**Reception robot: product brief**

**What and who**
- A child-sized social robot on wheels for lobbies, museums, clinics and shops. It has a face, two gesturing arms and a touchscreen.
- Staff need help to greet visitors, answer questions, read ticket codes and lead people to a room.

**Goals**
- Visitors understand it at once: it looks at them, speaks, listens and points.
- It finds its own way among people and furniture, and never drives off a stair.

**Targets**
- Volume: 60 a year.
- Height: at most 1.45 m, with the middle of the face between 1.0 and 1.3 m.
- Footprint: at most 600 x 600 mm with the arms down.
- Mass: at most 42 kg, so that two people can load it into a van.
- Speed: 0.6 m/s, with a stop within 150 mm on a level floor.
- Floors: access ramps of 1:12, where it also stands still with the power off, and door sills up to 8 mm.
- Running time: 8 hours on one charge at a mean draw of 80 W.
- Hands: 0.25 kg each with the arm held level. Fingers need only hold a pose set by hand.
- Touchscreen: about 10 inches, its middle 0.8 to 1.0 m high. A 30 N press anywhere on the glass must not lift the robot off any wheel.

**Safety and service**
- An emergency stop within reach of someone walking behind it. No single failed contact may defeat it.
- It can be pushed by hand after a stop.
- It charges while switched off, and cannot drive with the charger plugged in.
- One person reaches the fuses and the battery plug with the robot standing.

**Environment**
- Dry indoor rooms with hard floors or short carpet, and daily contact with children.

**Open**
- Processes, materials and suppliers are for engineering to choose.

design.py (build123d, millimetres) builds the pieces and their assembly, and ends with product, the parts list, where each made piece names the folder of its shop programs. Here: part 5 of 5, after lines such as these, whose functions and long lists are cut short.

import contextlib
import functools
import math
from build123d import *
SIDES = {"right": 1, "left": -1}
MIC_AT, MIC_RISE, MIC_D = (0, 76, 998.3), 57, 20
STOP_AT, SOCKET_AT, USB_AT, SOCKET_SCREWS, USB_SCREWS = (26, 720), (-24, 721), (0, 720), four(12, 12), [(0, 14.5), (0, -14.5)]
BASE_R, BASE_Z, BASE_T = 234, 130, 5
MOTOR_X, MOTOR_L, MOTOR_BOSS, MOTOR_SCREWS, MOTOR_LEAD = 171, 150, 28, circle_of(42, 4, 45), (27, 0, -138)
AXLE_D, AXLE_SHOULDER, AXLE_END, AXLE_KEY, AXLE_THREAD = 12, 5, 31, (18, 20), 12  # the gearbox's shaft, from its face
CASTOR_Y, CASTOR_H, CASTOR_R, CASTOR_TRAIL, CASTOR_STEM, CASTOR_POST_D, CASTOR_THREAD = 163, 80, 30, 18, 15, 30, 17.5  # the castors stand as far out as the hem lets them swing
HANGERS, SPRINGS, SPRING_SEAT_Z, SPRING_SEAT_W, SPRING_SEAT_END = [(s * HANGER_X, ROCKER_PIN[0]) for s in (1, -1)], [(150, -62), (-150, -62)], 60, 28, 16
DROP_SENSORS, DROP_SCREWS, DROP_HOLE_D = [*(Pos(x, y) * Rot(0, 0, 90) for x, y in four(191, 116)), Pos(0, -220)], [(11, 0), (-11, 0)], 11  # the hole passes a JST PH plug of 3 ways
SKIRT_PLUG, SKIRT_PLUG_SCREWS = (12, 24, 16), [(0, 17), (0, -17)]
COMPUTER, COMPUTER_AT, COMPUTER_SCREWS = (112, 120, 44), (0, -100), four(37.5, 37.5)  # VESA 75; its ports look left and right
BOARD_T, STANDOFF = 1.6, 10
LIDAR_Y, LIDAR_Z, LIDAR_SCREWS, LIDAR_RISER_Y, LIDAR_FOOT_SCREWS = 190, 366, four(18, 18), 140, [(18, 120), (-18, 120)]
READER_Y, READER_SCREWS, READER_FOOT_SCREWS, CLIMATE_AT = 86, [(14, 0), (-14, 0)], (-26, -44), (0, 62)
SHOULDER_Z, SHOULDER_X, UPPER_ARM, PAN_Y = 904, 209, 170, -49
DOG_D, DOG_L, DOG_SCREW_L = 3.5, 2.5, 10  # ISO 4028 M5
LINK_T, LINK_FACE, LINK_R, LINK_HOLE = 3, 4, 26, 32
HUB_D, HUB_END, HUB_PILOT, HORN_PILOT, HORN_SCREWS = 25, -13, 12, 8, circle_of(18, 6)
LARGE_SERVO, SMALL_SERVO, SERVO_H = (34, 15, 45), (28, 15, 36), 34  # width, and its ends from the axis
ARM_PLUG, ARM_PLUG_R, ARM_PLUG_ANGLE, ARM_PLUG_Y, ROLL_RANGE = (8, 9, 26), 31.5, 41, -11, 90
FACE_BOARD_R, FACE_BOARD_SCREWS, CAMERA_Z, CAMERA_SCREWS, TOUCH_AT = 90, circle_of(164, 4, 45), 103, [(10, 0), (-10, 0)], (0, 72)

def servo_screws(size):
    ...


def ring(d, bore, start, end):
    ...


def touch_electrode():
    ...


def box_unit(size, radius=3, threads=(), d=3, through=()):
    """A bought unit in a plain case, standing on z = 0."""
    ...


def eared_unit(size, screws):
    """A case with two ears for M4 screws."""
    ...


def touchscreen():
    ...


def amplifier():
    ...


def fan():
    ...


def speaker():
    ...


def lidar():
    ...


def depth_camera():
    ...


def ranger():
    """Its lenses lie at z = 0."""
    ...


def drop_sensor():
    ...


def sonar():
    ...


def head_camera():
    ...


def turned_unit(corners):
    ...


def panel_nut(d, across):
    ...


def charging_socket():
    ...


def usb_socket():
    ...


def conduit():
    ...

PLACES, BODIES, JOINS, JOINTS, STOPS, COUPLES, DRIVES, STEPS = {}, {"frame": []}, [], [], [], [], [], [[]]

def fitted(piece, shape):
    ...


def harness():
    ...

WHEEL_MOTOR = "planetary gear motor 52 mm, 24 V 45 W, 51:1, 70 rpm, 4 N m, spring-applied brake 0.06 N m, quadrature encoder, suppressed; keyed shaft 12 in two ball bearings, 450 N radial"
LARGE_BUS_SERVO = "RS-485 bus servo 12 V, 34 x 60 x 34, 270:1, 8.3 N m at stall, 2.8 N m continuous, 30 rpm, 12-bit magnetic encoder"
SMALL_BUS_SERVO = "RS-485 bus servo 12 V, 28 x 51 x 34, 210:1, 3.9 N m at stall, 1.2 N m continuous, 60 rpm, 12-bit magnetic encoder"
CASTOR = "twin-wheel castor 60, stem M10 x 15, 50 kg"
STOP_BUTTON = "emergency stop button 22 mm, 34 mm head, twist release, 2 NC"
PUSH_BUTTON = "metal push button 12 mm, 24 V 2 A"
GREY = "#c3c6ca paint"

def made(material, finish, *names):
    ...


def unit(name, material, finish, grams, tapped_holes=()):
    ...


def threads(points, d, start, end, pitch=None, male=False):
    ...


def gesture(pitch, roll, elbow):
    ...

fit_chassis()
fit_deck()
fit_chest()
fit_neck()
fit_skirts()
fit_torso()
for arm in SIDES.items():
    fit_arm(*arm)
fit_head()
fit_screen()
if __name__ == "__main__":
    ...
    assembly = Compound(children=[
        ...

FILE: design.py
        *fitted("Skirt plug", eared_unit(SKIRT_PLUG, SKIRT_PLUG_SCREWS)),  # Skirt plug
        *fitted("Camera plug", eared_unit(SKIRT_PLUG, SKIRT_PLUG_SCREWS)),  # Camera plug
        *fitted("Arm plug", box_unit(ARM_PLUG, 2)),  # Arm plug
        *fitted("Amplifier", amplifier()),  # Amplifier
        *fitted("Fan", fan()),  # Fan
        *fitted("Loudspeaker", speaker()),  # Loudspeaker
        *fitted("Lidar", lidar()),  # Lidar
        *fitted("Depth camera", depth_camera()),  # Depth camera
        *fitted("Ranger", ranger()),  # Ranger
        *fitted("Drop sensor", drop_sensor()),  # Drop sensor
        *fitted("Sonar", sonar()),  # Sonar
        *fitted("Barcode reader", box_unit((38, 22, 16), 2, READER_SCREWS)),  # Barcode reader
        *fitted("Climate sensor", box_unit((26, 14, 4), 1, through=[(0, 0)])),  # Climate sensor
        *fitted("Touch sensor", box_unit((26, 14, 4), 1, through=[(0, 0)])),  # Touch sensor
        *fitted("Touch electrode", touch_electrode()),  # Touch electrode
        *fitted("Head camera", head_camera()),  # Head camera
        *fitted("Microphone", turned_unit([(0, -14), (MIC_D / 2, -14), (MIC_D / 2, 0.7), (13, 0.7), (13, 7, 5), (0, 8)])),  # Microphone
        *fitted("Touchscreen", touchscreen()),  # Touchscreen
        *fitted("Rear display", box_unit((110, 62, 8), 1)),  # Rear display
        *fitted("Stop button", turned_unit([(0, -42), (10.5, -42), (10.5, -13), (11, -13), (11, 0), (14.5, 0), (14.5, 5), (11, 5), (11, 8), (17, 8), (17, 18, 4), (0, 19)])),  # Stop button
        *fitted("Stop button nut", ring(29, 22, 0, 6)),  # Stop button nut
        *fitted("Push button", turned_unit([(0, -22), (5, -22), (5, -12), (6, -12), (6, 0), (7, 0), (6.5, 1.5), (4.5, 1.5), (4.5, 2.5), (0, 2.5)])),  # Push button
        *fitted("Push button nut", panel_nut(12, 14)),  # Push button nut
        *fitted("Panel lamp", turned_unit([(0, -6), (2.9, -6), (2.9, 1), (2.5, 1), (2.5, 6.5, 2), (0, 6.5)])),  # Panel lamp
        *fitted("Charging socket", charging_socket()),  # Charging socket
        *fitted("USB socket", usb_socket()),  # USB socket
        *fitted("Neck conduit", conduit()),  # Neck conduit
    ])

    product = {
        "name": "Mini Ada social humanoid robot",
        "yearly": 60,
        "pieces": {
            **made("ABS", GREY, "Rear torso", "Front torso", "Rear skirt", "Front skirt"),
            **made("PA12", "white plastic", "Torso block", "Torso hook", "Skirt block", "Skirt lug", "Skirt tab", "Belly tab", "Waist tab", "Cable guide", "Sonar clamp", "Speaker duct", "Fan duct"),
            **made("PA12", GREY, "Panel plinth", "Reader bezel", "Neck filler", "Lidar pod", "Screen sleeve", "Camera bulge", "Ranger holder", "Front ranger holder", "Sonar holder",
                   "Front sonar holder", "Sonar seat", "Screen back", "Screen bezel", "Front head", "Rear head", "Ear ring", "Shoulder cover", "Shoulder lid", "Right upper arm outer",
                   "Right upper arm inner", "Left upper arm outer", "Left upper arm inner", "Right forearm outer", "Right forearm inner", "Left forearm outer",
                   "Left forearm inner", "Right palm", "Left palm", "Right hand back", "Left hand back"),
            **made("PA12", "#c3c6ca plastic", "Phalanx", "Fingertip"),
            **made("PA12", "#26262a paint", "Ear cap"),
            **made("acrylic", "clear", "Face window"),
            **made("foam", "black foam", "Screen foam", "Battery pad", "Duct gasket"),
            **made("mild steel S235", "zinc steel", "Base plate", "Rocker", "Pinion bridge", "Battery tray", "Battery strap", "Column angle",
                   "Rear speaker bracket", "Front speaker bracket", "Fan bracket", "Shell bracket", "Reader bracket", "Screen bracket"),
            **made("mild steel S235", "black paint", "Neck tube", "Tilt plate"),
            **made("aluminium 5052-H32", "black paint", "Rear panel", "Head plate"),
            **made("aluminium 5052-H32", "aluminium", "Deck", "Lidar bracket", "Shoulder beam", "Head bracket"),
            **made("aluminium 7075-T6", "aluminium", "Roll plate", "Elbow cheek", "Forearm plate"),
            **made("aluminium 6061-T6", "aluminium", "Column", "Column sleeve", "Deck post", "Castor post", "Rocker stop", "Rocker hanger", "Shaft housing",
                   "Bearing spacer", "Inner spacer", "Gear spacer", "Bridge spacer", "Joint ring", "Joint hub", "Arm block", "Shoulder bracket"),
            **made("steel C45", "blackened steel", "Pitch shaft", "Pan shaft", "Pinion"),
            **made("stainless steel 303", "stainless steel", "Shell fitting"),
            **made("brass C360", "brass", "Gear"),
            **made("spring steel", "steel", "Rocker spring"),
            **made("FR4", "green plastic", "Power board", "Drive board", "Servo board"),
            **made("FR4", "black plastic", "Face board"),
            "Thread-lock screw M2.5x20": {"bought": "ISO4762 M2.5x20", "finish": "zinc steel"},
            "Thread-lock screw M2.5x25": {"bought": "ISO4762 M2.5x25", "finish": "zinc steel"},
            "Thread-lock screw M2.5x30": {"bought": "ISO4762 M2.5x30", "finish": "zinc steel"},
            "Thread-lock screw M3x8": {"bought": "ISO4762 M3x8", "finish": "zinc steel"},
            "Thread-lock screw M3x10": {"bought": "ISO4762 M3x10", "finish": "zinc steel"},
            "Thread-lock screw M4x8": {"bought": "ISO4762 M4x8", "finish": "zinc steel"},
            "Thread-lock screw M4x10": {"bought": "ISO4762 M4x10", "finish": "zinc steel"},
            "Thread-lock screw M4x12": {"bought": "ISO4762 M4x12", "finish": "zinc steel"},
            "Thread-lock screw M4x25": {"bought": "ISO4762 M4x25", "finish": "zinc steel"},
            "Screw M4x30": {"bought": "ISO4762 M4x30", "finish": "zinc steel"},
            "Thread-lock screw M5x8": {"bought": "ISO4762 M5x8", "finish": "zinc steel"},
            "Thread-lock screw M5x12": {"bought": "ISO4762 M5x12", "finish": "zinc steel"},
            "Thread-lock screw M5x16": {"bought": "ISO4762 M5x16", "finish": "zinc steel"},
            "Screw M5x16": {"bought": "ISO4762 M5x16", "finish": "zinc steel"},
            "Thread-lock screw M6x16": {"bought": "ISO4762 M6x16", "finish": "zinc steel"},
            "Screw M6x55": {"bought": "ISO4762 M6x55", "finish": "zinc steel"},
            "Screw M6x60": {"bought": "ISO4762 M6x60", "finish": "zinc steel"},
            "Thread-lock screw M10x16": {"bought": "ISO4762 M10x16", "finish": "zinc steel"},
            "Screw M3x8": {"bought": "ISO4762 M3x8", "finish": "zinc steel"},
            "Screw M3x10": {"bought": "ISO4762 M3x10", "finish": "zinc steel"},
            "Thread-lock countersunk screw M3x8": {"bought": "ISO10642 M3x8"},
            "Thread-lock countersunk screw M3x10": {"bought": "ISO10642 M3x10"},
            "Thread-lock button screw M5x12": {"bought": "ISO7380 M5x12", "finish": "zinc steel"},
            "Button screw M3x6": {"bought": "ISO7380 M3x6", "finish": "zinc steel"},
            "Tapping screw 2.9x9.5": {"bought": "TAPPING 2.9x9.5", "finish": "zinc steel"},
            "Tapping screw 2.9x13": {"bought": "TAPPING 2.9x13", "finish": "zinc steel"},
            "Tapping screw 2.9x16": {"bought": "TAPPING 2.9x16", "finish": "zinc steel"},
            "Lock nut M4": {"bought": "ISO10511 M4"},
            "Lock nut M5": {"bought": "ISO7040 M5"},
            "Lock nut M6": {"bought": "ISO7040 M6"},
            "Clinch nut M3": {"bought": "CLINCH M3"},
            "Clinch nut M4": {"bought": "CLINCH M4"},
            "Washer M4": {"bought": "ISO7089 M4"},
            "Washer M6": {"bought": "ISO7089 M6"},
            "Insert M5": {"bought": "INSERT M5x8"},
            "E-clip 6": {"bought": "DIN6799 6"},
            "Bearing 6804 inner ring": {"bought": "BEARING 6804"},
            "Bearing 6804 outer ring": {"bought": "BEARING 6804"},
            "Bearing 6805 inner ring": {"bought": "BEARING 6805"},
            "Bearing 6805 outer ring": {"bought": "BEARING 6805"},
            "Finger spring pin": unit("coiled spring pin ISO 8750 2 x 14", "spring steel", "blackened steel", 0.25),
            "Thread-lock dog screw M5x10": unit("dog point set screw ISO 4028 M5 x 10", "steel", "blackened steel", 1, threads([(0, 0)], 5, DOG_SCREW_L - DOG_L, 0, male=True)),
            "Stop spring pin": unit("coiled spring pin ISO 8748 4 x 12", "spring steel", "blackened steel", 0.9),
            "Roll stop spring pin": unit("coiled spring pin ISO 8748 3 x 12", "spring steel", "blackened steel", 0.5),
            "Tilt spring pin": unit("coiled spring pin ISO 8750 3 x 6", "spring steel", "blackened steel", 0.25),
            "Link spring pin": unit("coiled spring pin ISO 8750 3 x 8", "spring steel", "blackened steel", 0.33),
            "Bridge pin": unit("hardened and ground pin 8 h6 x 20, steel", "hardened steel", "steel", 7.8),
            "Needle bearing HK0810": unit("needle roller bearing 8 x 12 x 10, type HK, drawn with the oversize that its cup has before pressing", "bearing steel", "steel", 3),
            "Finger friction bush": unit("rubber bush 5.4 x 1.7 x 6, 60 Shore A", "rubber", "black rubber", 0.14),
            "Cable bush 11": unit("flanged rubber grommet bush for an 11 mm hole, slit", "rubber", "black rubber", 0.4),
            "Cable bush 13": unit("flanged rubber grommet bush for a 13 mm hole, slit", "rubber", "black rubber", 0.5),
            "Cable bush 16": unit("flanged rubber grommet bush for a 16 mm hole, slit", "rubber", "black rubber", 0.7),
            "Cable bush 20": unit("flanged rubber grommet bush for a 20 mm hole, slit", "rubber", "black rubber", 1.2),
            "Cable bush 25": unit("flanged rubber grommet bush for a 25 mm hole, slit", "rubber", "black rubber", 1.3),
            "Cable bush 28": unit("flanged rubber grommet bush for a 28 mm hole", "rubber", "black rubber", 1.3),
            "Cable bush 56": unit("flanged rubber grommet bush for a 56 mm hole", "rubber", "black rubber", 2.5),
            "Edge guard": unit("rubber edge guard, clips on 4 mm sheet, cut to 40", "rubber", "black rubber", 0.7),
            "Lead clip": unit("self-adhesive cable clip 15 x 12, for leads to 4 mm", "PA6", "white plastic", 0.6),
            "Large washer M5": unit("large washer ISO 7093 M5", "steel", "zinc steel", 1.5),

            "Penny washer M5": unit("penny washer M5 x 20 x 1.5", "steel", "zinc steel", 3.4),
            "Shaft circlip 20": unit("shaft circlip DIN 471 20 x 1.2", "spring steel", "blackened steel", 1.3),
            "Key 4x4x10": unit("parallel key DIN6885 A 4 x 4 x 10", "steel C45", "steel", 1.2),
            "Key 4x4x20": unit("parallel key DIN6885 A 4 x 4 x 20", "steel C45", "steel", 2.3),
            "Rocker pin": unit("grooved clevis pin 8 x 30", "steel", "zinc steel", 15),
            "Rocker bush": unit("flanged plain bush 8 x 10 x 5.5, flange 15, plastic", "filled pa6 with solid lubricant", "dark grey plastic", 0.37),
            "Bump sleeve": unit("rubber buffer tube 17 x 9.6 x 54, 70 Shore A", "rubber", "black rubber", 10),
            "Droop washer": unit("rubber washer 20 x 9.6 x 3, 70 Shore A", "rubber", "black rubber", 0.9),
            "Standoff M3x10": unit("male-female hexagon standoff M3 x 10 + 6", "brass", "brass", 2, threads([(0, 0)], 3, STANDOFF, 3) + threads([(0, 0)], 3, 0, -6, male=True)),
            "Wheel motor": unit(WHEEL_MOTOR, "steel and zinc", "steel", 1300, threads(MOTOR_SCREWS, 5, 0, -10)),
            "Wheel motor shaft": unit(WHEEL_MOTOR, "steel C45", "steel", 52, threads([(0, 0)], 5, AXLE_END, AXLE_END - AXLE_THREAD)),
            "Wheel": unit("drive wheel 180 x 40, rubber tread on a nylon centre, bore 12 with keyway", "rubber on PA6-GF30", "#aeb0b4 rubber", 620),
            "Castor stem": unit(CASTOR, "steel", "zinc steel", 70, threads([(0, 0)], 10, 0, CASTOR_STEM, male=True)),
            "Castor fork": unit(CASTOR, "PA6-GF30", "#aeb0b4 plastic", 70),
            "Castor rollers": unit(CASTOR, "polyurethane on PA6", "#aeb0b4 plastic", 150),
            "Large servo": unit(LARGE_BUS_SERVO, "aluminium, steel gears", "black anodised aluminium", 150, threads(servo_screws(LARGE_SERVO), 3, 0, 7)),
            "Large servo horn": unit(LARGE_BUS_SERVO, "aluminium", "aluminium", 8, threads(HORN_SCREWS, 2.5, -LINK_T, 3)),
            "Small servo": unit(SMALL_BUS_SERVO, "aluminium, steel gears", "black anodised aluminium", 92, threads(servo_screws(SMALL_SERVO), 3, 0, 7)),
            "Small servo horn": unit(SMALL_BUS_SERVO, "aluminium", "aluminium", 8, threads(HORN_SCREWS, 2.5, -LINK_T, 3)),
            "Battery": unit("lithium-ion battery 25.9 V 35 Ah, 907 Wh, 49 cells 21700 of 5 Ah, with protection board, switch lead, unswitched charge lead, thermistor and 30 A fuse", "cells in a PVC wrap", "blue plastic", 4600),
            "Servo converter": unit("DC-DC converter 24 V to 12 V 30 A", "aluminium", "aluminium", 440),
            "Computer converter": unit("DC-DC converter 24 V to 12 V 8 A", "aluminium", "aluminium", 260),
            "Computer": unit("mini PC 12 V 30 W with WLAN, HDMI, 4 USB, VESA 75", "ABS on steel", "dark grey plastic", 620, threads(COMPUTER_SCREWS, 4, 0, 8)),
            "USB hub": unit("USB 3 hub, 7 ports, 12 V supply, with mounting ears", "steel", "black paint", 170),
            "Panel plug": unit("plug and socket, 16 ways, 9 A, keyed and latched, with mounting ears", "PA6", "white plastic", 18),
            "Skirt plug": unit("plug and socket, 8 ways, 2 A, keyed and latched, with mounting ears", "PA6", "white plastic", 4),
            "Camera plug": unit("USB 3 coupler, right-angled, with mounting ears", "PVC", "black plastic", 7),
            "Arm plug": unit("plug and socket, 4 ways, 8.5 A, keyed and latched", "PA6", "black plastic", 3),
            "Amplifier": unit("class D amplifier module 12 V, 2 x 10 W", "FR4", "blue plastic", 22),
            "Fan": unit("axial fan 80 x 80 x 25, 12 V 2 W, 64 m3/h", "PBT-GF30", "black plastic", 74),
            "Loudspeaker": unit("voice loudspeaker, 3 inch, square flange, 4 ohm, 10 W", "steel and ferrite", "black paper", 178),
            "Lidar": unit("lidar scanner 12 m, 5 V 2.5 W", "PC", "black plastic", 190, threads(LIDAR_SCREWS, 3, 0, 8)),
            "Depth camera": unit("stereo depth camera, USB 3, 5 V 2 W", "aluminium", "black plastic", 70),
            "Ranger": unit("infrared time-of-flight sensor 5 V, I2C in and out, 4 m", "ABS", "black plastic", 4),
            "Drop sensor": unit("infrared distance sensor 5 V, 4 to 30 cm", "ABS", "black plastic", 4, threads(DROP_SCREWS, 3, -10, -4)),
            "Sonar": unit("ultrasonic sensor module 5 V, 40 kHz, I2C in and out", "aluminium on FR4", "dark grey steel", 9),
            "Barcode reader": unit("barcode reader module, USB, 5 V 1 W", "ABS", "black plastic", 20, threads(READER_SCREWS, 3, 0, 8)),
            "Climate sensor": unit("temperature and humidity sensor module 5 V", "ABS", "white plastic", 3),
            "Touch sensor": unit("capacitive touch sensor module 5 V, with a socket for its electrode", "FR4", "blue plastic", 3),
            "Touch electrode": unit("self-adhesive copper foil electrode 90 x 24, with a screened lead", "copper on PET", "copper", 1.3),
            "Head camera": unit("camera module, USB, 5 V 1 W", "ABS", "black plastic", 12, threads(CAMERA_SCREWS, 3, 0, 8)),
            "Microphone": unit("flush boundary microphone, USB, 20 mm hole", "zinc", "black paint", 18),
            "Touchscreen": unit("touchscreen 10.1 inch, HDMI and USB, 12 V 6 W", "glass and steel", "#14171f paint", 480),
            "Rear display": unit("service display 4.7 inch, USB, 5 V 1 W", "glass and FR4", "#cfd2d4 plastic", 70),
            "Stop button": unit(STOP_BUTTON, "PA6", "red plastic", 45, threads([(0, 0)], 22, 0, -13, 1.5, True)),
            "Stop button nut": unit(STOP_BUTTON, "PA6", "grey plastic", 4, threads([(0, 0)], 22, 0, 6, 1.5)),
            "Push button": unit(PUSH_BUTTON, "stainless steel", "stainless steel", 8, threads([(0, 0)], 12, 0, -12, 0.75, True)),
            "Push button nut": unit(PUSH_BUTTON, "brass", "nickel", 1.5, threads([(0, 0)], 12, 0, 3, 0.75)),
            "Panel lamp": unit("panel LED 5 mm with resistor, 24 V", "epoxy", "white plastic", 0.6),
            "Charging socket": unit("circular socket, square flange 31, 3 poles, female, 10 A", "aluminium", "nickel", 30),
            "USB socket": unit("panel socket USB A", "PVC", "#24402a plastic", 10, threads(USB_SCREWS, 3, 0, -7)),
            "Neck conduit": unit("corrugated rubber sleeve 25, a push fit on 20", "rubber", "black rubber", 16),
        },
        "bodies": BODIES,
        "joins": JOINS,
        "joints": JOINTS,
        "stops": STOPS,
        "couples": COUPLES,
        "drives": DRIVES,
        "springs": [{"copy": f"Rocker spring-{k}", "from": ["rocker", [x, y, SPRING_SEAT_Z]], "to": ["frame", [x, y, BASE_Z]]} for k, (x, y) in enumerate(SPRINGS, 1)],
        "rolls": {"along": [0, 1, 0], "wheels": [["right wheel", "Wheel-1"], ["left wheel", "Wheel-2"], ["rear rollers", "Castor rollers-1"], ["front rollers", "Castor rollers-2"]]},
        "tools": [{"on": f"{name.title()} palm-1", "at": [side * SHOULDER_X, 0, SHOULDER_Z - UPPER_ARM - 180], "payload_kg": 0.25} for name, side in SIDES.items()],
        "cables": harness(),
        "order": STEPS[0],
        "show": [
            {"move": {"roll": 300, "head tilt": -15}, "seconds": 1.5},
            {"move": {**gesture(90, 70, 60), "head tilt": 0}, "seconds": 1.5},
            {"light": True, "seconds": 0.3},
            {"move": {"right shoulder pitch": 150, "right shoulder roll": 20, "right elbow": 20, "left elbow": 100, "head pan": -40}, "seconds": 1},
            {"move": {"right shoulder roll": 50, "right elbow": 60, "left shoulder roll": 30, "head pan": 40}, "seconds": 1},
            {"move": {**gesture(0, 0, 0), "head pan": 0}, "seconds": 1.5},
        ],
        "spec": {"size": [None, None, 1300], "grams": 33000, "volts": 25.9, "watts": 80, "run_hours": 8},
    }
